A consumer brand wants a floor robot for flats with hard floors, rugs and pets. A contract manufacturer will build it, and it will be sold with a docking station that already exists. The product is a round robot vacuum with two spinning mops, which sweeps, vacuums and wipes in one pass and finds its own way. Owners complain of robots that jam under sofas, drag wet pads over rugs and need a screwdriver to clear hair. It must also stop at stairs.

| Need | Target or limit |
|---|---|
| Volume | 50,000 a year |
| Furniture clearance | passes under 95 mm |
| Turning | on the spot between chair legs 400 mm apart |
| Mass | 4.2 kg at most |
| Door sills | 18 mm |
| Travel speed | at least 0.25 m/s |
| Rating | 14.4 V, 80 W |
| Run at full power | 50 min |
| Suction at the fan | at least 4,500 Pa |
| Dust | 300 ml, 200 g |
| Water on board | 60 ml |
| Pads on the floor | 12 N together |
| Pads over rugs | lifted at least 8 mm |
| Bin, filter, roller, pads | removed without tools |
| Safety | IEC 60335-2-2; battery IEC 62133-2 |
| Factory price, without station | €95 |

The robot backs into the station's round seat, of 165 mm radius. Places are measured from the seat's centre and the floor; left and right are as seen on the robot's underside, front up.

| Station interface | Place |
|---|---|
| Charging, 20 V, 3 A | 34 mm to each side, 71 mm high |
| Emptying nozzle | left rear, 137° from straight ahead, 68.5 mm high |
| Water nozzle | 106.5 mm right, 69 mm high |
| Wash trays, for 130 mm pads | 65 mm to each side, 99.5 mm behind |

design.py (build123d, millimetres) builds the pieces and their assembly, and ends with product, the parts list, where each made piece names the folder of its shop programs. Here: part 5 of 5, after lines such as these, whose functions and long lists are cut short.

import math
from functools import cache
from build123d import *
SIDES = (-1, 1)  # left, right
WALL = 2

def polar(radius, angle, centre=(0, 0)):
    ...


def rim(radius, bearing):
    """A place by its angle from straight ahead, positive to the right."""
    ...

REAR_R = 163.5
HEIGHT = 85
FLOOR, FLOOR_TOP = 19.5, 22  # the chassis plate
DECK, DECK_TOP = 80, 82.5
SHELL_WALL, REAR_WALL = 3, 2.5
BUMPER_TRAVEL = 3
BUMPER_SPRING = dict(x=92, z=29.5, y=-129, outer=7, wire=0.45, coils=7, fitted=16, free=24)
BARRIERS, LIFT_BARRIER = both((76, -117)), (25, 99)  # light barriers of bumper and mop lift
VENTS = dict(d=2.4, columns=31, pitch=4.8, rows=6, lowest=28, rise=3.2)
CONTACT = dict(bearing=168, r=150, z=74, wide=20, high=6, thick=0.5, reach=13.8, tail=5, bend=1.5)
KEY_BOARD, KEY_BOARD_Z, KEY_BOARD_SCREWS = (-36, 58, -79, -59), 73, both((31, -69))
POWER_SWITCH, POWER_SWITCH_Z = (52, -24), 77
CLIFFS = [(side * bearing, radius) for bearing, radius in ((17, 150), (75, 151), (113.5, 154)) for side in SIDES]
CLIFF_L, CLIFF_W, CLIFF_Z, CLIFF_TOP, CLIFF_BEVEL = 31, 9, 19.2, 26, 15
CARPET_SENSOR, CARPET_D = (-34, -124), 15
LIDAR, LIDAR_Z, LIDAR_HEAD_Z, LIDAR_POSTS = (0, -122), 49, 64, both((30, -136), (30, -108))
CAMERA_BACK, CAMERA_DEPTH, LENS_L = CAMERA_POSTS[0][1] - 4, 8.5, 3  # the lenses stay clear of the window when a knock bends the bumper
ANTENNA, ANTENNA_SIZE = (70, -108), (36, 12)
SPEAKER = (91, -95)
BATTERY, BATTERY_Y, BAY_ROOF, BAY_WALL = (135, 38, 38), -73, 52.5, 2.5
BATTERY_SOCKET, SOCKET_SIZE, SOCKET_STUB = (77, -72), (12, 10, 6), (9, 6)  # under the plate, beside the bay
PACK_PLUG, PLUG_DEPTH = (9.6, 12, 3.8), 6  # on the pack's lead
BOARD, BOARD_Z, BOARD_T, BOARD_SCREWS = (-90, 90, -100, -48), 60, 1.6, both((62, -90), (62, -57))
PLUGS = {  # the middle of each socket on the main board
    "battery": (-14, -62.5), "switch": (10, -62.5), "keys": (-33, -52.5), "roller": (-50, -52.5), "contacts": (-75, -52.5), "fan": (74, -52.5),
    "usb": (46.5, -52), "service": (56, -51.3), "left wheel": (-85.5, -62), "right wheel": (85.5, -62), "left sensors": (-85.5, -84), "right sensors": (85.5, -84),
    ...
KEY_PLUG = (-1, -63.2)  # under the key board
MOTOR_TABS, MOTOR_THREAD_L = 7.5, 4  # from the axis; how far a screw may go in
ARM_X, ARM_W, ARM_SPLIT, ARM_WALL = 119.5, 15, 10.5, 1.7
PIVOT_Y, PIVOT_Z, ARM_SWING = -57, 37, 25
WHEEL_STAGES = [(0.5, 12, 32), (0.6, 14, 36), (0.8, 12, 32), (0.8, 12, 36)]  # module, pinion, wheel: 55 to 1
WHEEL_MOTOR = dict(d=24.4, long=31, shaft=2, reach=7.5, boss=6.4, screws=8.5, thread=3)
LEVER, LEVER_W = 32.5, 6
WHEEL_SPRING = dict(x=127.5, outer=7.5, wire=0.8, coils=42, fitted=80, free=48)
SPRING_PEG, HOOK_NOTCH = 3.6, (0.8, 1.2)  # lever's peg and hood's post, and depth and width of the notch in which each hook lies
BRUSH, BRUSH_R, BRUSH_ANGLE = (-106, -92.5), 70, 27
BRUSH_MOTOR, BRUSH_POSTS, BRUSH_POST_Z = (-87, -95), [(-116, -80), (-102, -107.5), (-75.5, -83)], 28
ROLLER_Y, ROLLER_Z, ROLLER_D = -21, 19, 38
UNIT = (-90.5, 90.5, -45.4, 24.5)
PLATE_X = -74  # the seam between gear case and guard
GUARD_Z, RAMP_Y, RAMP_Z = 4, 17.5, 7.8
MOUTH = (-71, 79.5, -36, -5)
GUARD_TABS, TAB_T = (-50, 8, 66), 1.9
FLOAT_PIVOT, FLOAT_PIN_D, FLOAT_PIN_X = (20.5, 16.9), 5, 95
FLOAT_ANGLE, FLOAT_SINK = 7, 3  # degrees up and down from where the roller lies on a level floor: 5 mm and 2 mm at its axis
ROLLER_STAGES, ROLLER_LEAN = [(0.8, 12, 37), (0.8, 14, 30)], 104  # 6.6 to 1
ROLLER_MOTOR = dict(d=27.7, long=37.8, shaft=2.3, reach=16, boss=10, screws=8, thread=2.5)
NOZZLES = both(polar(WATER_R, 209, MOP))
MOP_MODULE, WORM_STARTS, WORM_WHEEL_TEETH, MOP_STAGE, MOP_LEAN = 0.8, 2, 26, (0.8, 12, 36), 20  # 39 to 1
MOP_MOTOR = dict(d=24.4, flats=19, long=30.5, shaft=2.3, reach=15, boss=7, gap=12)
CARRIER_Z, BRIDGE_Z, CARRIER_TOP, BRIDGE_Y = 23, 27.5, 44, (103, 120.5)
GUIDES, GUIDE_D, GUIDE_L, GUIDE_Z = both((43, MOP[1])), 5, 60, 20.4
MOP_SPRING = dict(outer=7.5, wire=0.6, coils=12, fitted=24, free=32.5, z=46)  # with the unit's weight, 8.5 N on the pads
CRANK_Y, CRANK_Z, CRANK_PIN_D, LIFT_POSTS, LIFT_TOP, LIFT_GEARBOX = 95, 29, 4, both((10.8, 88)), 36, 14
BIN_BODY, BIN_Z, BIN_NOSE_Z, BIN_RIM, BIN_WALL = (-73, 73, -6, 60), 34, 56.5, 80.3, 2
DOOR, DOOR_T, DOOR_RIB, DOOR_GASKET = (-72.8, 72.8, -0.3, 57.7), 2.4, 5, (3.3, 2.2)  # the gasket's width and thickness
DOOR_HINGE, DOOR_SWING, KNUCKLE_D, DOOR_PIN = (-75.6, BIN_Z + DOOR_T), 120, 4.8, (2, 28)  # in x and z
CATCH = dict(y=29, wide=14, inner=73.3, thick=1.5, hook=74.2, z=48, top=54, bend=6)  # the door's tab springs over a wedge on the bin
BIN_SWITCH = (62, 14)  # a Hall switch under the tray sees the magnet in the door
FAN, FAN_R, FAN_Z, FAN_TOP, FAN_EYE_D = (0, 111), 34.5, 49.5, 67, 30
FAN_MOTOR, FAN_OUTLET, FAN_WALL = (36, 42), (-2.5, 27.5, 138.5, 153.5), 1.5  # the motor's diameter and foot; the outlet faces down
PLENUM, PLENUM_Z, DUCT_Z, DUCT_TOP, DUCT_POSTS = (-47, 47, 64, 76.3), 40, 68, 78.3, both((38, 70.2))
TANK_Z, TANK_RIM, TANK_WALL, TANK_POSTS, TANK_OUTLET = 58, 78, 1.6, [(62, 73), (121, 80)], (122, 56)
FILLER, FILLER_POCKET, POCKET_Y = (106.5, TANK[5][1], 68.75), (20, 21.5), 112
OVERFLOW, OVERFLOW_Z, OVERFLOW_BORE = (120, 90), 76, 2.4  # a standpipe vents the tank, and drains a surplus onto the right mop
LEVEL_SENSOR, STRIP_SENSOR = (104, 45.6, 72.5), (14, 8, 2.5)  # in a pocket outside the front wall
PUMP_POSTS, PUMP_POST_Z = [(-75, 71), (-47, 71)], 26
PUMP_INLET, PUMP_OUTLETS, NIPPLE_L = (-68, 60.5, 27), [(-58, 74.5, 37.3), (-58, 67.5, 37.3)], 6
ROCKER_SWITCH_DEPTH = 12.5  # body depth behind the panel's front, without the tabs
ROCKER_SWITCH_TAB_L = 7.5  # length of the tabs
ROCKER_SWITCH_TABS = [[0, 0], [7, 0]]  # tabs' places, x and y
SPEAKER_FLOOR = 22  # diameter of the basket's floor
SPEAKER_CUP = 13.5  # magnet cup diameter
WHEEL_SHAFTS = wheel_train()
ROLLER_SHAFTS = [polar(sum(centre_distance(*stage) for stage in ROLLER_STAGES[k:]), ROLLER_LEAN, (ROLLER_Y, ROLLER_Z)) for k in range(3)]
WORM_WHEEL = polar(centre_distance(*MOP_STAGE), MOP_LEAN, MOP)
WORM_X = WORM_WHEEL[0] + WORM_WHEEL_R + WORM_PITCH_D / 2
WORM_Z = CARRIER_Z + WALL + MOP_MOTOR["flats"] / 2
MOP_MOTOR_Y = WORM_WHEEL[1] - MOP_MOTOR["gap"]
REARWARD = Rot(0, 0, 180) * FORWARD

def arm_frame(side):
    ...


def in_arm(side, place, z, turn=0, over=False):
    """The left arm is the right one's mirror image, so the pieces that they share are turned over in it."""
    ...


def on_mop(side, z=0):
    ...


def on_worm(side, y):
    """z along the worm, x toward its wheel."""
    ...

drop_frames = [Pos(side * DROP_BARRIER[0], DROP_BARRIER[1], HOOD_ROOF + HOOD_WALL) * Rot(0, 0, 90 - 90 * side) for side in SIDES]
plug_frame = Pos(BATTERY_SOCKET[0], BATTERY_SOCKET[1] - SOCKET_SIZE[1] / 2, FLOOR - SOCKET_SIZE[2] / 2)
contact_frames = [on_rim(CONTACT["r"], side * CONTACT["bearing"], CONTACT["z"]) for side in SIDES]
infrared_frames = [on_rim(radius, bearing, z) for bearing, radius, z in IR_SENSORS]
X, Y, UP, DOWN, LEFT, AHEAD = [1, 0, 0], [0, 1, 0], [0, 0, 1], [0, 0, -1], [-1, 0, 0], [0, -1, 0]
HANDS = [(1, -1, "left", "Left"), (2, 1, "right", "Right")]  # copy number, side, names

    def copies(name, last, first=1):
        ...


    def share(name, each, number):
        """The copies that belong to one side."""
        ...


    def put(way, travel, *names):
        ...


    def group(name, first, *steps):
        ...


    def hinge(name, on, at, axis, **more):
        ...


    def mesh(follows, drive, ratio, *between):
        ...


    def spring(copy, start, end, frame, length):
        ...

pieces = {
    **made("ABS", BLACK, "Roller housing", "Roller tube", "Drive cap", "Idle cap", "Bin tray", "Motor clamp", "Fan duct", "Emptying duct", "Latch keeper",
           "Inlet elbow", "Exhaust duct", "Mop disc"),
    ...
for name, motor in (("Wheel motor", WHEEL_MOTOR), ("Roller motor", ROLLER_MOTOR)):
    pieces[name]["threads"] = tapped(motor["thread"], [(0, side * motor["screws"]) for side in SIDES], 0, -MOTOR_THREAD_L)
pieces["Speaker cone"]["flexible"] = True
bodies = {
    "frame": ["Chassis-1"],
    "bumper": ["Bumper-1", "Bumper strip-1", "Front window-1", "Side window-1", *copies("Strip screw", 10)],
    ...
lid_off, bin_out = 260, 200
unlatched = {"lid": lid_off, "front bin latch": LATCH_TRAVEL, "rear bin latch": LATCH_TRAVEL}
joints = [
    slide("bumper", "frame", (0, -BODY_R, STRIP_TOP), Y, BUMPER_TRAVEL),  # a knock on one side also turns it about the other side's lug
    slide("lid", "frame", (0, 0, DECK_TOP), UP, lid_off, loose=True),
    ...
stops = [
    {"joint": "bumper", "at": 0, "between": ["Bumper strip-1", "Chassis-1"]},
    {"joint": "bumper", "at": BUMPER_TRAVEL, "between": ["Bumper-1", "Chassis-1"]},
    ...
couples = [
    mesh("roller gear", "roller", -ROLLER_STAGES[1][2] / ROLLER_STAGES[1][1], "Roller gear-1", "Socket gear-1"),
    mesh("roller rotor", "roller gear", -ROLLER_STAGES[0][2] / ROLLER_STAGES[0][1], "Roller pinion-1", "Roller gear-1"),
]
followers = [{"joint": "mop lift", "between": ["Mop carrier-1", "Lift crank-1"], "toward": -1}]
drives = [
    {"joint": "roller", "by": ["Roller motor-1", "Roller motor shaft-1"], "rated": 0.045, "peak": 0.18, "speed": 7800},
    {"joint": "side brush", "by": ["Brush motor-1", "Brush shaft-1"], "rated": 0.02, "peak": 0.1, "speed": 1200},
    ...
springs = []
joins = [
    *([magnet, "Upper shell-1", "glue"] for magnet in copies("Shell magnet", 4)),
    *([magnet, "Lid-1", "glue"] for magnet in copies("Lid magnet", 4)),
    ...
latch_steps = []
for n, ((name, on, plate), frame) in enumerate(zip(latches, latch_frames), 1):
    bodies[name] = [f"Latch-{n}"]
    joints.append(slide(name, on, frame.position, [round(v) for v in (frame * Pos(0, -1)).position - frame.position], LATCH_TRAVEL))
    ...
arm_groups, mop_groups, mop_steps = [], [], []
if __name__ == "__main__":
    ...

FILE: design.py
    for n, side, hand, Hand in HANDS:
        arm, wheel, mop = f"{hand} arm", f"{hand} wheel", f"{hand} mop"
        case, cover, hood, out, inward = f"{Hand} arm-1", f"{Hand} arm cover-1", f"{Hand} hood-1", [side, 0, 0], [-side, 0, 0]
        train = [f"{hand} {name}" for name in ("wheel rotor", "first gear", "second gear", "third gear", "wheel")]
        gears = [f"{name}-{n}" for name in ("Wheel pinion", "First gear", "Second gear", "Third gear", "Axle gear")]
        bodies[arm] = [case, cover, f"Wheel motor-{n}", *share("Arm screw", 3, n), *share("Wheel motor screw", 2, n), *share("Gear pin", 3, n), *share("Axle bush", 2, n)]
        bodies.update({name: [gear] for name, gear in zip(train, gears)})
        bodies[train[0]].append(f"Wheel motor shaft-{n}")
        bodies[wheel] += [f"Axle-{n}", f"Wheel hub-{n}", f"Tyre-{n}"]
        joints += [hinge(arm, "frame", arm_frame(side).position, LEFT, range=[0, ARM_SWING], lifted=True),
                   *(hinge(name, arm, in_arm(side, shaft, 0).position, X) for name, shaft in zip(train, WHEEL_SHAFTS))]
        stops += [{"joint": arm, "at": at, "between": [case, hood]} for at in (0, ARM_SWING)]
        couples += [mesh(train[k], train[k + 1], -WHEEL_STAGES[k][2] / WHEEL_STAGES[k][1], gears[k], gears[k + 1]) for k in reversed(range(4))]
        drives.append({"joint": wheel, "by": [f"Wheel motor-{n}", f"Wheel motor shaft-{n}"], "rated": 0.2, "peak": 0.72, "speed": 510})
        springs += [spring(f"Wheel spring-{n}", arm, "frame", Pos(side * WHEEL_SPRING["x"], PIVOT_Y + SPRING_PEG / 2, PIVOT_Z + LEVER) * REARWARD, WHEEL_SPRING["fitted"]),
                    spring(f"Bumper spring-{n}", "bumper", "frame", Pos(side * BUMPER_SPRING["x"], BUMPER_SPRING["y"], BUMPER_SPRING["z"]) * REARWARD, BUMPER_SPRING["fitted"]),
                    spring(f"Mop spring-{n}", "mop lift", "frame", Pos(*GUIDES[n - 1], MOP_SPRING["z"]), MOP_SPRING["fitted"])]
        joins += [*([piece, case, "press"] for piece in share("Gear pin", 3, n) + share("Axle bush", 2, n)),
                  [gears[0], f"Wheel motor shaft-{n}", "press"], [gears[4], f"Axle-{n}", "press"], [f"Wheel hub-{n}", f"Axle-{n}", "press"],
                  [f"Tyre-{n}", f"Wheel hub-{n}", "overmould"]]
        inner_bush, outer_bush = share("Axle bush", 2, n)
        arm_groups += [
            group(f"{hand} axle", f"Axle-{n}", put(inward, 40, gears[4])),
            group(wheel, f"Wheel hub-{n}", {"put": [f"Tyre-{n}"], "in_place": "poured"}),  # injected over the hub in a second mould
            group(arm, case, put(inward, 15, inner_bush), put(out, 20, outer_bush, share("Gear pin", 3, n)), put(inward, 45, f"Wheel motor-{n}", f"Wheel motor shaft-{n}"),
                  put(out, 20, share("Wheel motor screw", 2, n)), put(out, 20, gears[0]), put(out, 20, gears[1], gears[3]), put(out, 20, gears[2]),
                  put(out, 40, f"@{hand} axle"), put(out, 15, cover), put(out, 15, share("Arm screw", 3, n)), put(inward, 30, f"@{wheel}")),
        ]

        bodies[mop] = [f"{name}-{n}" for name in ("Mop spindle", "Mop magnet", "Lower bearing inner", "Upper bearing inner", "Mop disc", "Stem pin", "Hook tape", "Pad backing", "Mop pad")]
        bodies[f"{hand} worm wheel"] = [f"Worm wheel-{n}"]
        bodies[f"{hand} worm"] = [f"Worm-{n}", f"Mop motor shaft-{n}", f"Worm bearing inner-{n}"]
        joints += [hinge(mop, "mop lift", on_mop(side, CARRIER_Z).position, UP),
                   hinge(f"{hand} worm wheel", "mop lift", (side * WORM_WHEEL[0], WORM_WHEEL[1], WORM_Z), UP),
                   hinge(f"{hand} worm", "mop lift", on_worm(side, WORM_WHEEL[1]).position, Y)]
        couples += [mesh(f"{hand} worm wheel", mop, -MOP_STAGE[2] / MOP_STAGE[1], f"Worm wheel-{n}", f"Mop spindle-{n}"),
                    mesh(f"{hand} worm", f"{hand} worm wheel", -side * WORM_WHEEL_TEETH / WORM_STARTS, f"Worm-{n}", f"Worm wheel-{n}")]
        drives.append({"joint": mop, "by": [f"Mop motor-{n}", f"Mop motor shaft-{n}"], "rated": 0.17, "peak": 0.65, "speed": 1080})
        joins += [*([f"{name}-{n}", "Mop carrier-1", "press"] for name in ("Mop seal", "Lower bearing outer", "Worm wheel pin")),
                  *([f"{name}-{n}", f"Mop spindle-{n}", "press"] for name in ("Lower bearing inner", "Upper bearing inner")),
                  [f"Upper bearing outer-{n}", f"{Hand} mop cover-1", "press"], [f"Worm-{n}", f"Mop motor shaft-{n}", "press"], [f"Guide pin-{n}", "Chassis-1", "press"],
                  [f"Stem pin-{n}", f"Mop disc-{n}", "press"], [f"Stem pin-{n}", f"Mop magnet-{n}", "magnet"],
                  [f"Worm bearing inner-{n}", f"Worm-{n}", "press"], [f"Hook tape-{n}", f"Mop disc-{n}", "glue"], [f"Mop pad-{n}", f"Pad backing-{n}", "sew"],
                  [f"Pad backing-{n}", f"Mop disc-{n}", "press"]]  # snug on the hub; the tape's hooks in the cloth's loops drive it
        mop_groups += [
            group(f"{hand} worm drive", [f"Mop motor-{n}", f"Mop motor shaft-{n}"], put(Y, 20, f"Worm-{n}"), put(Y, 10, f"Worm bearing inner-{n}", f"Worm bearing outer-{n}"),
                  put(inward, 10, f"Worm wheel-{n}")),  # worm and wheel go in meshed
            group(f"{hand} spindle", f"Mop spindle-{n}", put(UP, 20, f"Mop magnet-{n}")),
            group(f"{hand} pad", f"Mop pad-{n}", put(UP, 10, f"Pad backing-{n}")),
            group(f"{hand} disc", f"Mop disc-{n}", put(UP, 15, f"Stem pin-{n}"), put(DOWN, 10, f"Hook tape-{n}"), put(DOWN, 10, f"@{hand} pad")),
        ]
        mop_steps += [put(UP, 35, f"Mop seal-{n}", f"Worm wheel pin-{n}"), put(UP, 35, f"Lower bearing inner-{n}", f"Lower bearing outer-{n}"), put(UP, 40, f"@{hand} spindle"),
                      put(UP, 25, f"@{hand} worm drive"), put(UP, 10, f"Upper bearing inner-{n}", f"Upper bearing outer-{n}"), put(UP, 15, f"{Hand} mop cover-1")]

    order = [
        *arm_groups,
        *mop_groups,
        group("mop unit", "Mop carrier-1", *mop_steps, put(UP, 10, copies("Mop cover screw", 8))),
        group("lift drive", ["Lift motor-1", "Lift shaft-1"], put(Y, 15, "Lift crank-1")),
        group("roller", "Roller tube-1", put(X, 150, "Roller sleeve-1"), put(LEFT, 10, "Drive cap-1"), put(X, 10, "Idle cap-1"), put(X, 15, "Roller pin-1"),
              put(X, 10, "Roller bush-1"), put(X, 10, "End block-1")),
        group("roller drive", "Gear plate-1", put(LEFT, 10, "Roller bearing inner-1", "Roller bearing outer-1"), put(X, 20, "Roller motor-1", "Roller motor shaft-1"),
              put(LEFT, 20, copies("Roller motor screw", 2), "Roller gear pin-1"), put(LEFT, 20, "Socket gear-1"), put(LEFT, 20, "Roller gear-1"), put(LEFT, 10, "Roller pinion-1"),
              put(LEFT, 20, "Gear case-1"), put(LEFT, 10, "Pillar screw-1"), put(X, 5, "Hair seal-1")),
        group("guard", "Guard-1", *latch_steps[0], *latch_steps[1], put(UP, 10, "Guard lip-1")),
        group("roller unit", "Roller housing-1", put(LEFT, 50, "@roller drive"), put(LEFT, 25, copies("Case screw", 2))),
        group("inlet", "Inlet elbow-1", put(DOWN, 10, "Bellows-1"), put(Y, 10, "Inlet seal-1")),
        group("caster", "Caster fork-1", put(DOWN, 45, "Caster stem-1"), group("caster wheel", "Caster wheel-1", put(X, 30, "Caster pin-1")), put(DOWN, 25, "@caster wheel")),
        group("side brush", "Side brush-1", *(put([*polar(1, BRUSH_ANGLE + 120 * k), 0], 10, f"Bristle tuft-{k + 1}") for k in range(3))),
        group("tank", "Tank-1", put(UP, 5, "Tank lid-1"), put(DOWN, 20, "Level sensor-1")),
        group("tray", "Bin tray-1", put(DOWN, 10, "Bin switch-1")),
        group("exhaust", "Exhaust duct-1", put(UP, 10, "Outlet seal-1")),
        group("duct", "Fan duct-1", put(AHEAD, 10, "Mouth seal-1")),
        group("bin lid", "Bin lid-1", *latch_steps[2], *latch_steps[3]),
        group("filter", "Filter-1", put(AHEAD, 10, "Filter sponge-1")),
        group("door", "Bin door-1", put(UP, 25, "Door gasket-1"), put(DOWN, 5, "Door magnet-1")),
        group("bin", "Bin-1", put(UP, 35, "Inlet flap-1"), put(UP, 35, "@bin lid"), put(DOWN, 25, "@door"), put(AHEAD, 35, "Door pin-1"), put(Y, 20, "@filter"), put([*polar(1, 135), 0], 5, "Port flap-1")),
        group("bumper", "Bumper-1", put(AHEAD, 10, "Front window-1"), put(LEFT, 10, "Side window-1")),
        group("lid", "Lid-1", put(DOWN, 5, copies("Lid magnet", 4))),
        group("upper shell", "Upper shell-1", put(UP, 10, copies("Shell magnet", 4), "Service plug-1"), put(UP, 25, "Power switch-1", "Power rocker-1"),
              put(DOWN, 65, copies("Key", 2), copies("Infrared sensor", 2), "Antenna-1"), {"put": copies("Charging contact", 2), "path": [[0, 0, -0.3], [0, -12, 0], [0, 0, -45]]}, put(DOWN, 60, "Key board-1"),
              put(DOWN, 65, copies("Key board screw", 2), copies("Infrared sensor screw", 2), copies("Contact screw", 2)),
              put(Y, 20, "Rear window-1"), put(DOWN, 60, "Emptying duct-1")),

        # the chassis is turned over for the hoods' screws, while nothing on it is loose, and then lies in a nest that also carries the roller unit
        {"put": ["Chassis-1"]},
        put(UP, 70, "@left arm"), put(UP, 70, "@right arm"),
        put(UP, 60, "Left hood-1", "Right hood-1"), put(DOWN, 15, copies("Hood screw", 6), "Battery socket-1", "Carpet sensor-1"),
        put(DOWN, 75, "@roller unit"), put(UP, 25, "@inlet"), put(UP, 15, copies("Elbow screw", 2)),
        put(UP, 20, copies("Cliff case", 6), copies("Light barrier", 3), "Pump-1", "Camera-1", copies("Guide pin", 2), copies("Fan mount", 3), "Muffler-1"),
        put(UP, 25, "Brush motor-1", "Brush shaft-1"), put(UP, 10, "Speaker-1", "Speaker cone-1", "Speaker gasket-1", "Speaker terminals-1"),
        put(UP, 15, copies("Cliff sensor", 6), copies("Barrier screw", 3), copies("Pump screw", 2), copies("Camera screw", 2), copies("Brush motor screw", 3)),
        {"put": copies("Drop barrier", 2), "path": [[0, -12, 0], [0, 0, 15]]}, put(UP, 15, copies("Drop barrier screw", 2)),
        put(UP, 15, copies("Wheel spring", 2), copies("Bumper spring", 2)),
        put(UP, 20, "@lift drive"), put(UP, 10, "Motor clamp-1"), put(UP, 10, copies("Clamp screw", 2)),
        put(UP, 70, "@mop unit"), put(UP, 40, copies("Mop spring", 2)),
        put(UP, 50, "@tray"), put(UP, 30, "@exhaust"), put(UP, 15, copies("Exhaust screw", 2)),
        put(UP, 30, "Fan-1", "Impeller-1"), put(UP, 10, "Fan seal-1"), put(UP, 45, "@duct"), put(UP, 45, copies("Duct screw", 2), "Duct seal-1"),
        put(UP, 30, "@tank"),
        put(UP, 20, "Lidar base-1", "Lidar head-1"), put(UP, 20, "Main board-1"), put(UP, 20, copies("Lidar screw", 4), copies("Board screw", 4)),
        put(UP, 55, "@bin"),  # it goes in last, from above, its latches snapping under the deck
        # every lead of the chassis is plugged in now, and those of the shell while it is held 100 mm above; then the robot is turned over
        put(UP, 70, "@upper shell"), put(DOWN, 55, copies("Shell screw", 6), copies("Tank screw", 2), copies("Tray screw", 2)), put(Y, 25, "Filler valve-1"),
        put(AHEAD, 170, "@bumper"), put(DOWN, 25, "Bumper strip-1"), put(DOWN, 10, copies("Strip screw", 10)),
        put(DOWN, 45, copies("Battery pad", 2)), put(DOWN, 45, "Battery-1"), put(AHEAD, 10, "Battery plug-1"),
        put(DOWN, 25, "Bottom cover-1"), put(DOWN, 20, copies("Cover screw", 11)),
        {"put": ["@roller"], "turn": {"at": [PLATE_X + 2.6, ROLLER_Y, ROLLER_Z], "axis": Y, "angle": 7.5}, "path": [[5.5, 0, -0.72], [0, 0, -45]]},
        {"put": ["@guard"], "turn": {"at": [0, UNIT[2] + TAB_T, FLOAT_PIVOT[1]], "axis": LEFT, "angle": 11}, "path": [[0, -2.05, -0.3], [0, 0, -25]]},
        put(DOWN, 45, "@caster"), put(DOWN, 15, "@side brush"), put(DOWN, 30, "@left disc"), put(DOWN, 30, "@right disc"),
        put(UP, 10, "@lid"),
    ]

    def pins(plug, *offsets, z=0):
        """Pads of a socket on the main board; those at its two ends stand in rows along y."""
        (x, y), top = PLUGS[plug], BOARD_Z + BOARD_T + z
        return [(x, y + step, top) if y < -55 and abs(x) > 65 else (x + step, y, top) for step in offsets]

    def laid(d, finish, body, corners):
        """A cable along straight runs with round bends; it starts on body and goes on to the frame."""
        runs = [b - a for a, b in zip(corners, corners[1:])]
        slopes = [0, *(math.tan(math.radians(a.get_angle(b)) / 2) for a, b in zip(runs, runs[1:])), 0]
        room = [0.98 * run.length / (a + b or 1) for run, a, b in zip(runs, slopes, slopes[1:])]
        stations = [(corners[0], runs[0])]
        for k in range(1, len(runs)):
            into, out, radius = runs[k - 1].normalized(), runs[k].normalized(), min(room[k - 1], room[k], 8 * d)
            reach = slopes[k] * radius
            middle = [(corners[k] + (out - into).normalized() * (math.hypot(radius, reach) - radius), into + out)] if slopes[k] > 0.4 else []
            stations += [(corners[k] - into * reach, into), *middle, (corners[k] + out * reach, out)]
        stations.append((corners[-1], runs[-1]))
        stations = [now for k, now in enumerate(stations) if k in (0, len(stations) - 1) or (now[0] - stations[k - 1][0]).length > 0.6 or now[1].get_angle(stations[k - 1][1]) > 0.5]
        return {"d": d, "finish": finish, "through": [[body if k == 0 else "frame", [round(v, 3) for v in at], [round(v, 4) for v in way.normalized()]] for k, (at, way) in enumerate(stations)]}

    def leads(d, finishes, body, starts, out, corners, back, ends):
        """One cable, or two wires side by side. Each leaves its start by out, follows the corners and comes to its end from back."""
        apart = [Vector()] if len(starts) == 1 else [Vector(side, side, side) * 0.38 * d for side in SIDES]
        return [laid(d, finish, body, [Vector(start), Vector(start) + out, *(shift + corner for corner in corners), Vector(end) + back, Vector(end)])
                for finish, start, end, shift in zip(finishes, starts, ends, apart)]

    def pack_lead(d, finish, pole):
        """One of the three wires that run side by side from the pack's end round to its plug, between the chassis plate and the bottom cover."""
        x, y, z = (plug_frame * Pos(2.5 * pole, PLUG_DEPTH - PACK_PLUG[1])).position
        start, outer, front = BATTERY_Y + 13 - 2.5 * pole, BATTERY_SOCKET[0] + 15.5 - 1.5 * pole, y - 9 + 2.5 * pole
        return laid(d, finish, "frame", [Vector(at) for at in ((BATTERY[0] / 2, start, z - 1.2), (outer, start, z - 1.2), (outer, front, z - 1.2), (x, front, z), (x, y, z))])

    POLES, RED, SHEATH, WATER = ["red rubber", "black rubber"], ["red rubber"] * 2, ["black rubber"], ["clear"]
    cliff_tops = [(*rim(radius, bearing), CLIFF_TOP) for bearing, radius in CLIFFS]
    contact_tails = [(frame * Pos(0, CONTACT["tail"] - 0.5, -CONTACT["thick"])).position for frame in contact_frames]
    mop_tabs = MOP_MOTOR_Y - MOP_MOTOR["long"] - 3.5
    battery_tabs = [(BATTERY_SOCKET[0] + x, BATTERY_SOCKET[1], FLOOR + 6) for x in (-3, 0, 3)]
    switch_tabs = [(POWER_SWITCH[0] + x, POWER_SWITCH[1], POWER_SWITCH_Z - ROCKER_SWITCH_DEPTH - ROCKER_SWITCH_TAB_L) for x, _ in ROCKER_SWITCH_TABS]
    roller_tabs = [(PLATE_X + ROLLER_MOTOR["long"] + 4, *polar(side * MOTOR_TABS, ROLLER_LEAN, ROLLER_SHAFTS[0])) for side in SIDES]
    encoders = [(side * (ARM_X - WHEEL_MOTOR["long"] - 2.6), PIVOT_Y - WHEEL_MOTOR["d"] / 2 + 1, PIVOT_Z) for side in SIDES]

    # Rails: 14.4 V from the pack through its keyed plug, the 10 A fuse and the power switch, 5.5 A at full work. 20 V, 3 A from the station's
    # contacts to the charger chip (1 A, 16.8 V, with precharge, timer and the pack's thermistor), which needs neither the controller nor the switch.
    # 5 V, 3 A from the step-down converter, which the pack or the station feeds through a diode each; 3.3 V, 1 A from the regulator behind it.
    # In standby the motion controller switches both off from everything but itself and the keys.
    # On 14.4 V, each on an H-bridge with a current limit: wheel motors (1.2 A), mop motors (2.2 A), roller motor (2.75 A), side brush motor (0.5 A),
    # which all report their current so that a jam stops them, and the lift motor (0.66 A); the pump (a low-side switch, 0.15 A) and the fan
    # (its own driver, 3 A, with PWM and tacho lines). The 12 V motors are pulsed so that they get no more than 12 V.
    # On 5 V: navigation module, lidar (serial line), camera (two MIPI lanes), carpet sensor (analogue input, divided to 3.3 V), speaker (class D amplifier).
    # On 3.3 V, to inputs of the motion controller: two-channel wheel encoders, cliff, wall, dock and level sensors, the bin switch, the light barriers
    # of bumper, wheel drop and mop lift (this one sees the pads leave the floor, and the rest of the crank's half turn is timed);
    # gyro, key board and antenna go to the navigation module. The power switch cuts every drive; there are no brakes.
    # Each entry below is the cable of one of them, and each core has a contact of its own. The leads of what is fixed in the upper shell are long
    cables = [
        *(pack_lead(d, finish, pole) for d, finish, pole in ((1.8, POLES[1], -1), (1, "white rubber", 0), (1.8, POLES[0], 1))),  # the pack's own lead

        *leads(1.8, POLES, "frame", [battery_tabs[2], battery_tabs[0]],  # battery socket
               (0, 0, 1.5), [(75, -63, 48), (73.5, -47, 54.5), (56.5, -46, 57), (34.5, -34, 67.5)], (0, 30.5, 0), pins("battery", 3.96, -3.96, z=3.5)),
        *leads(1, ["white rubber"], "frame", [battery_tabs[1]],  # thermistor
               (0, 0, 13), [(75.5, -59, 55.5), (43, -43.5, 58), (23.5, -37, 68.5), (-9.5, -37, 69)], (0, 17.5, 0), pins("battery", 0, z=3.5)),
        *leads(1.8, RED, "frame", switch_tabs,  # power switch, with a service loop
               (0, 0, -7), [(61.5, -15.5, 49.5), (83, -11, 57.5), (72.5, -16.5, 74.5), (73.5, -39.5, 72), (30.5, -36.5, 75.5), (27, -46, 64)], (0, 28, 0), pins("switch", -1.98, 1.98, z=3.5)),
        *leads(2.4, SHEATH, "frame", [(KEY_PLUG[0], KEY_PLUG[1] + 2.7, KEY_BOARD_Z - 2)],  # keys, with a service loop
               (0, 15, 0), [(-11, -40, 71), (-62.5, -38, 72.5), (-58.5, -69.5, 78.5), (-51, -87.5, 66)], (0, 0, 23), pins("keys", 0)),
        *leads(2.6, SHEATH, "frame", [(19, 90, FAN_Z)],  # fan
               (0, 0, -8.5), [(22, 82, 38), (27.5, 65.5, 28.5), (57.5, 62.5, 28.5), (83.5, 35, 26), (83.5, 30, 30.5), (84, 12, 35), (82.5, -16, 51.5), (83.5, -32.5, 56), (82, -39.5, 77)], (0, 0, 16.5), pins("fan", 0)),
        *leads(1.3, POLES, "roller float", roller_tabs,  # roller motor
               (0, -2, 0), [(-28, -40.5, 61.5), (-45.5, -46, 72)], (0, 0, 18.5), pins("roller", -1.25, 1.25)),
        *leads(2.4, SHEATH, "left arm", [encoders[0]],  # left wheel motor and encoder
               (0, -7.5, 0), [(-97.5, -77, 71.5)], (0, 0, 22), pins("left wheel", -3)),
        *leads(2.4, SHEATH, "right arm", [encoders[1]],  # right wheel motor and encoder
               (0, -8.5, 0), [(97.5, -77, 72)], (0, 0, 21.5), pins("right wheel", -3)),
        *leads(2, SHEATH, "frame", [(LIDAR[0] - 24, LIDAR[1] + 9, 57)],  # lidar
               (-6, 0, 0), [(-32.5, -103.5, 73)], (0, 0, 18.5), pins("lidar", 0)),
        *leads(0.5, ["white rubber"], "frame", [(22, CAMERA_BACK, 43)],  # camera, a flat cable
               (0, 2.5, 0), [(29, -125.5, 47.5)], (0, -4, 0), [(PLUGS["camera"][0], PLUGS["camera"][1] - 2, BOARD_Z + BOARD_T + 1)]),
        *leads(1.2, POLES, "mop lift", [(-WORM_X + way * MOTOR_TABS, mop_tabs, WORM_Z) for way in SIDES],  # left mop motor
               (0, -3, 0), [(-96, 50.5, 51), (-102, 34, 74), (-98, -31, 73)], (0, 0, 20), pins("left mop", -1.25, 1.25)),
        *leads(1.2, POLES, "mop lift", [(WORM_X + way * MOTOR_TABS, mop_tabs, WORM_Z) for way in SIDES],  # right mop motor
               (0, -2.5, 0), [(92, 46.5, 41.5), (86.5, -33.5, 66), (78.5, -53.5, 74.5)], (0, 0, 17), pins("right mop", -1.25, 1.25)),
        *leads(1, POLES, "frame", [(x, PUMP_POSTS[0][1] - 6.5, 31) for x in (-62, -59)],  # pump
               (0, -3.5, 0), [(-75, 60.5, 28.5), (-85.5, 53, 36), (-96.5, 48, 62.5), (-100.5, 36, 76), (-97.5, -47, 77)], (0, 0, 15), pins("pump", -0.625, 0.625)),
        *leads(1, POLES, "frame", [(x, CRANK_Y - 34, CRANK_Z) for x in (-5, 5)],  # lift motor
               (0, -2.5, 0), [(23, 52, 30), (49.5, 27, 25.5), (71, 20, 26), (86.5, 6, 35.5), (85.5, -10, 50), (86, -30.5, 58), (80.5, -62.5, 72)], (0, 0, 18), pins("lift", 4, 2)),
        *leads(1.5, SHEATH, "frame", [(drop_frames[0] * Pos(-4, 3, 8)).position],  # left drop barrier
               (0, -7.5, 0), [(-91.5, -63.5, 71.5)], (0, 0, 16.5), pins("left wheel", 6)),
        *leads(1.5, SHEATH, "frame", [(BARRIERS[0][0] - 4, BARRIERS[0][1], FLOOR_TOP + 10)],  # left bumper barrier
               (0, 0, 22.5), [(-77.5, -97, 66.5)], (0, 0, 27.5), pins("left sensors", -6.75)),
        *leads(1.5, SHEATH, "frame", [cliff_tops[0]],  # left front cliff sensor
               (0, 0, 9), [(-48.5, -137, 33.5), (-80, -111, 61), (-85.5, -99.5, 64), (-79, -94, 70.5)], (0, 0, 13.5), pins("left sensors", -2.25)),
        *leads(1.5, SHEATH, "frame", [cliff_tops[2]],  # left side cliff sensor
               (0, 0, 11.5), [(-134, -45, 72), (-137.5, -66, 73)], (0, 0, 19.5), pins("left sensors", 2.25)),
        *leads(1.5, SHEATH, "frame", [cliff_tops[4]],  # left rear cliff sensor
               (0, 0, 3.5), [(-132, 49.5, 55), (-113, 29, 75.5), (-106, 25.5, 74.5), (-107, -50.5, 74)], (0, 0, 20.5), pins("left sensors", 6.75)),
        *leads(1.5, SHEATH, "frame", [(drop_frames[1] * Pos(-4, -3, 8)).position],  # right drop barrier
               (0, -7.5, 0), [(91.5, -63.5, 71.5)], (0, 0, 16.5), pins("right wheel", 6)),
        *leads(1.5, SHEATH, "frame", [(BARRIERS[1][0] + 4, BARRIERS[1][1], FLOOR_TOP + 10)],  # right bumper barrier
               (0, 0, 11.5), [(81, -114, 47), (78, -97, 70)], (0, 0, 16.5), pins("right sensors", -6.75)),
        *leads(1.5, SHEATH, "frame", [cliff_tops[1]],  # right front cliff sensor
               (0, 0, 4), [(82.5, -103.5, 62.5), (79.5, -94.5, 69)], (0, 0, 20), pins("right sensors", -2.25)),
        *leads(1.5, SHEATH, "frame", [cliff_tops[3]],  # right side cliff sensor
               (0, 0, 2), [(135, -42.5, 73), (137, -66, 73)], (0, 0, 19.5), pins("right sensors", 2.25)),
        *leads(1.5, SHEATH, "frame", [cliff_tops[5]],  # right rear cliff sensor
               (0, 0, 7.5), [(123, 37.5, 70), (106, 26, 75.5), (110, -49.5, 75)], (0, 0, 19.5), pins("right sensors", 6.75)),
        *leads(1.5, SHEATH, "frame", [(infrared_frames[0] * Pos(5, -3.5, -7)).position],  # wall sensor, with a service loop
               (7.8, 1.9, 0), [(-141, -37.5, 65.5), (-127.5, -71.5, 73.5), (-125.5, -85.5, 21), (-86, -82.5, 76.5)], (0, 0, 17.5), pins("wall sensor", 0)),
        *leads(1.1, POLES, "frame", [(BRUSH_MOTOR[0] + x, BRUSH_MOTOR[1] - 8, 55) for x in (-3, 3)],  # side brush motor
               (0, 0, 5), [(-67.5, -96, 66.5)], (0, 0, 21.5), pins("side brush", -1, 1)),
        *leads(0.9, POLES, "frame", [(SPEAKER[0] + x, SPEAKER[1] + (SPEAKER_FLOOR + SPEAKER_CUP) / 4, FLOOR_TOP + 3.9) for x in (-1.35, 1.35)],  # speaker
               (0, 0, 5), [(75.5, -104, 58), (73, -98, 69.5)], (0, 0, 14), pins("speaker", -0.75, 0.75)),
        *leads(1.5, SHEATH, "frame", [(*CARPET_SENSOR, FLOOR_TOP + 4)],  # carpet sensor
               (0, 0, 8.5), [(-40.5, -117.5, 44), (-43, -116, 50.5), (-45.5, -102, 71)], (0, 0, 19), pins("carpet sensor", 0)),
        *leads(1.3, RED, "frame", [contact_tails[0]],  # left charging contact
               (0, -5, 0), [(-44.5, 132, 73), (-54.5, 121.5, 72), (-59, 107, 67.5), (-60, 94, 65), (-64.5, 86.5, 60), (-67, 74, 56), (-85.5, 55, 54), (-93, 53, 54.5), (-97.5, 49, 59), (-101.5, 45, 68.5), (-102.5, 32, 76), (-104.5, -27, 72), (-84.5, -47, 71)], (0, 0, 18.5), pins("contacts", -2.5)),
        *leads(1.3, SHEATH, "frame", [contact_tails[1]],  # right charging contact
               (0, -7, 0), [(-34, 138, 70.5), (-51, 124, 71.5), (-63, 69.5, 52), (-95, 51.5, 50.5), (-106.5, 46, 76.5), (-104, -19.5, 75.5), (-100.5, -26, 70)], (0, 0, 22), pins("contacts", 2.5)),
        *leads(1.4, SHEATH, "frame", [(infrared_frames[1] * Pos(8, -7, -4)).position],  # dock sensor
               (-6.5, 0, 0), [(-33, 145.5, 67), (-58, 119.5, 65.5), (-63, 95, 61), (-78, 58.5, 48), (-96.5, 54, 50.5), (-106, 42.5, 65.5), (-108, 40.5, 72.5), (-108, 23.5, 77.5), (-105.5, -42, 78)], (0, 0, 17.5), pins("dock sensor", 0)),
        *leads(1.5, SHEATH, "frame", [(LIFT_BARRIER[0] + 4, LIFT_BARRIER[1] - 3, FLOOR_TOP + 2)],  # lift barrier
               (0, -3.5, 0), [(33.5, 83.5, 24), (26, 60, 26), (55, 61, 25.5), (80.5, 30, 25.5), (87, 26.5, 30), (88, -9.5, 50.5), (88, -29, 61.5), (88, -43, 60.5), (88.5, -51, 69), (84, -54.5, 73.5), (83.5, -70.5, 73.5)], (0, 0, 12), pins("lift", -2)),
        *leads(1.5, SHEATH, "frame", [(BIN_SWITCH[0] + STRIP_SENSOR[0] / 2, BIN_SWITCH[1], BIN_Z - WALL - STRIP_SENSOR[2] / 2)],  # bin switch
               (1.5, 0, 0), [(81.5, 9.5, 26), (81.5, 6, 40.5), (87, -7.5, 51), (91.5, -26, 62.5), (89, -70.5, 70)], (0, 0, 27), pins("bin switch", 0)),
        *leads(1.5, SHEATH, "frame", [(*LEVEL_SENSOR[:2], LEVEL_SENSOR[2] - STRIP_SENSOR[1] / 2)],  # level sensor
               (0, 0, -14), [(103.5, 30, 73.5), (97.5, -46.5, 72.5), (80, -66.5, 70), (83.5, -84, 71)], (0, 0, 14), pins("level sensor", 0)),
        *leads(1.1, SHEATH, "frame", [(ANTENNA[0] - ANTENNA_SIZE[0] / 2, ANTENNA[1] + 4, DECK - 0.6)],  # antenna, with a service loop
               (-1.5, 0, 0), [(-21, -97, 70.5), (-20.5, -80, 74)], (0, 0, 9), pins("antenna", 0, z=1.3)),
        *leads(3, WATER, "frame", [(*TANK_OUTLET, TANK_Z - NIPPLE_L)],  # water from the tank
               (0, 0, -7.5), [(94, 43, 31), (68, 28, 28), (-59, 22.5, 27.5)], (0, -5, 0), [PUMP_INLET]),
        *leads(3, WATER, "frame", [PUMP_OUTLETS[0]],  # water to the left pad
               (6.5, 0, 0), [], (0, 0, 11), [(*NOZZLES[0], FLOOR_TOP + NIPPLE_L)]),
        *leads(3, WATER, "frame", [PUMP_OUTLETS[1]],  # water to the right pad
               (11.5, 0, 0), [(-40, 64, 36), (-9, 76, 36.5), (5.5, 79, 39), (18, 67.5, 33.5)], (0, 0, 14), [(*NOZZLES[1], FLOOR_TOP + NIPPLE_L)]),
        laid(5, WATER[0], "frame", [Vector(*OVERFLOW, TANK_Z - NIPPLE_L), Vector(*OVERFLOW, FLOOR_TOP + NIPPLE_L)]),  # overflow onto the right pad
    ]
    turn = {"side brush": 720, "roller": 1440, "left mop": -720, "right mop": 720, "lidar": 1440, "fan": 2880}
    product = {
        "name": "Robot vacuum with two spinning mops",
        "yearly": 50000,
        "pieces": pieces,
        "bodies": bodies,
        "joins": joins,
        "joints": joints,
        "stops": stops,
        "couples": couples,
        "followers": followers,
        "springs": springs,
        "bends": [["Bellows-1", "Roller housing-1"], ["Inlet seal-1", "Bin-1"], ["Door gasket-1", "Bin-1"]],
        "limbs": [{"name": "door catch", "of": "Bin door-1", "box": [[DOOR[1], 0, DOOR_HINGE[1] + 0.1], [80, BIN_BODY[3], CATCH["top"] + 1]],
                   "at": [CATCH["inner"] + CATCH["thick"] / 2, CATCH["y"], DOOR_HINGE[1]], "axis": Y, "range": [0, CATCH["bend"]], "after": {**unlatched, "bin": bin_out}}],
        "drives": drives,
        "tools": [{"on": "Bin-1", "at": [0, 27, 55], "payload_kg": 0.2}],
        "rolls": {"along": AHEAD, "wheels": [["left wheel", "Tyre-1"], ["right wheel", "Tyre-2"], ["caster wheel", "Caster wheel-1"]]},
        "cables": cables,
        "order": order,
        "show": [
            {"move": {"roll": 300, **turn}, "seconds": 2.5, "steady": True},
            {"move": {"bumper": BUMPER_TRAVEL}, "seconds": 0.3},
            {"move": {"roll": 240, "bumper": 0, "lift crank": 180}, "seconds": 1},
            {"move": {"roll": 420, "roller float": FLOAT_ANGLE / 2, **{name: 1.5 * turn[name] for name in ("side brush", "roller", "lidar", "fan")}}, "seconds": 1.4, "steady": True},
            {"move": {"lift crank": 0, "roller float": 0}, "seconds": 1},
        ],
        "spec": {"grams": 3700, "size": [None, None, HEIGHT], "volts": 14.4, "watts": 80, "flows": [
            {"of": "air", "bar": 0.05, "in": [0, MOUTH[2] + 1, GUARD_Z + 1], "out": [0, 27, BIN_NOSE_Z], "bore": 8},  # from the floor into the bin
            {"of": "air", "bar": 0.05, "in": [0, PLENUM[2] + 4, BIN_NOSE_Z], "out": [FAN[0], FAN[1] + 8, FAN_TOP - 1], "bore": 8},  # from the filter to the fan
            {"of": "air", "bar": 0.01, "in": [FAN_OUTLET[0] + 15, FAN_OUTLET[3] - 5, FAN_Z + 3], "out": [0, REAR_R - REAR_WALL - 3, VENTS["lowest"] + 8], "bore": 8},  # from the fan to the vents
            {"of": "water", "bar": 0, "in": [FILLER[0], FILLER[1] - 10, FILLER[2]], "out": [*TANK_OUTLET, TANK_Z - NIPPLE_L + 1], "bore": 1},
            {"of": "water", "bar": 0, "in": [*OVERFLOW, OVERFLOW_Z + 1], "out": [*OVERFLOW, TANK_Z - NIPPLE_L + 1], "bore": 2},
        ]},
    }
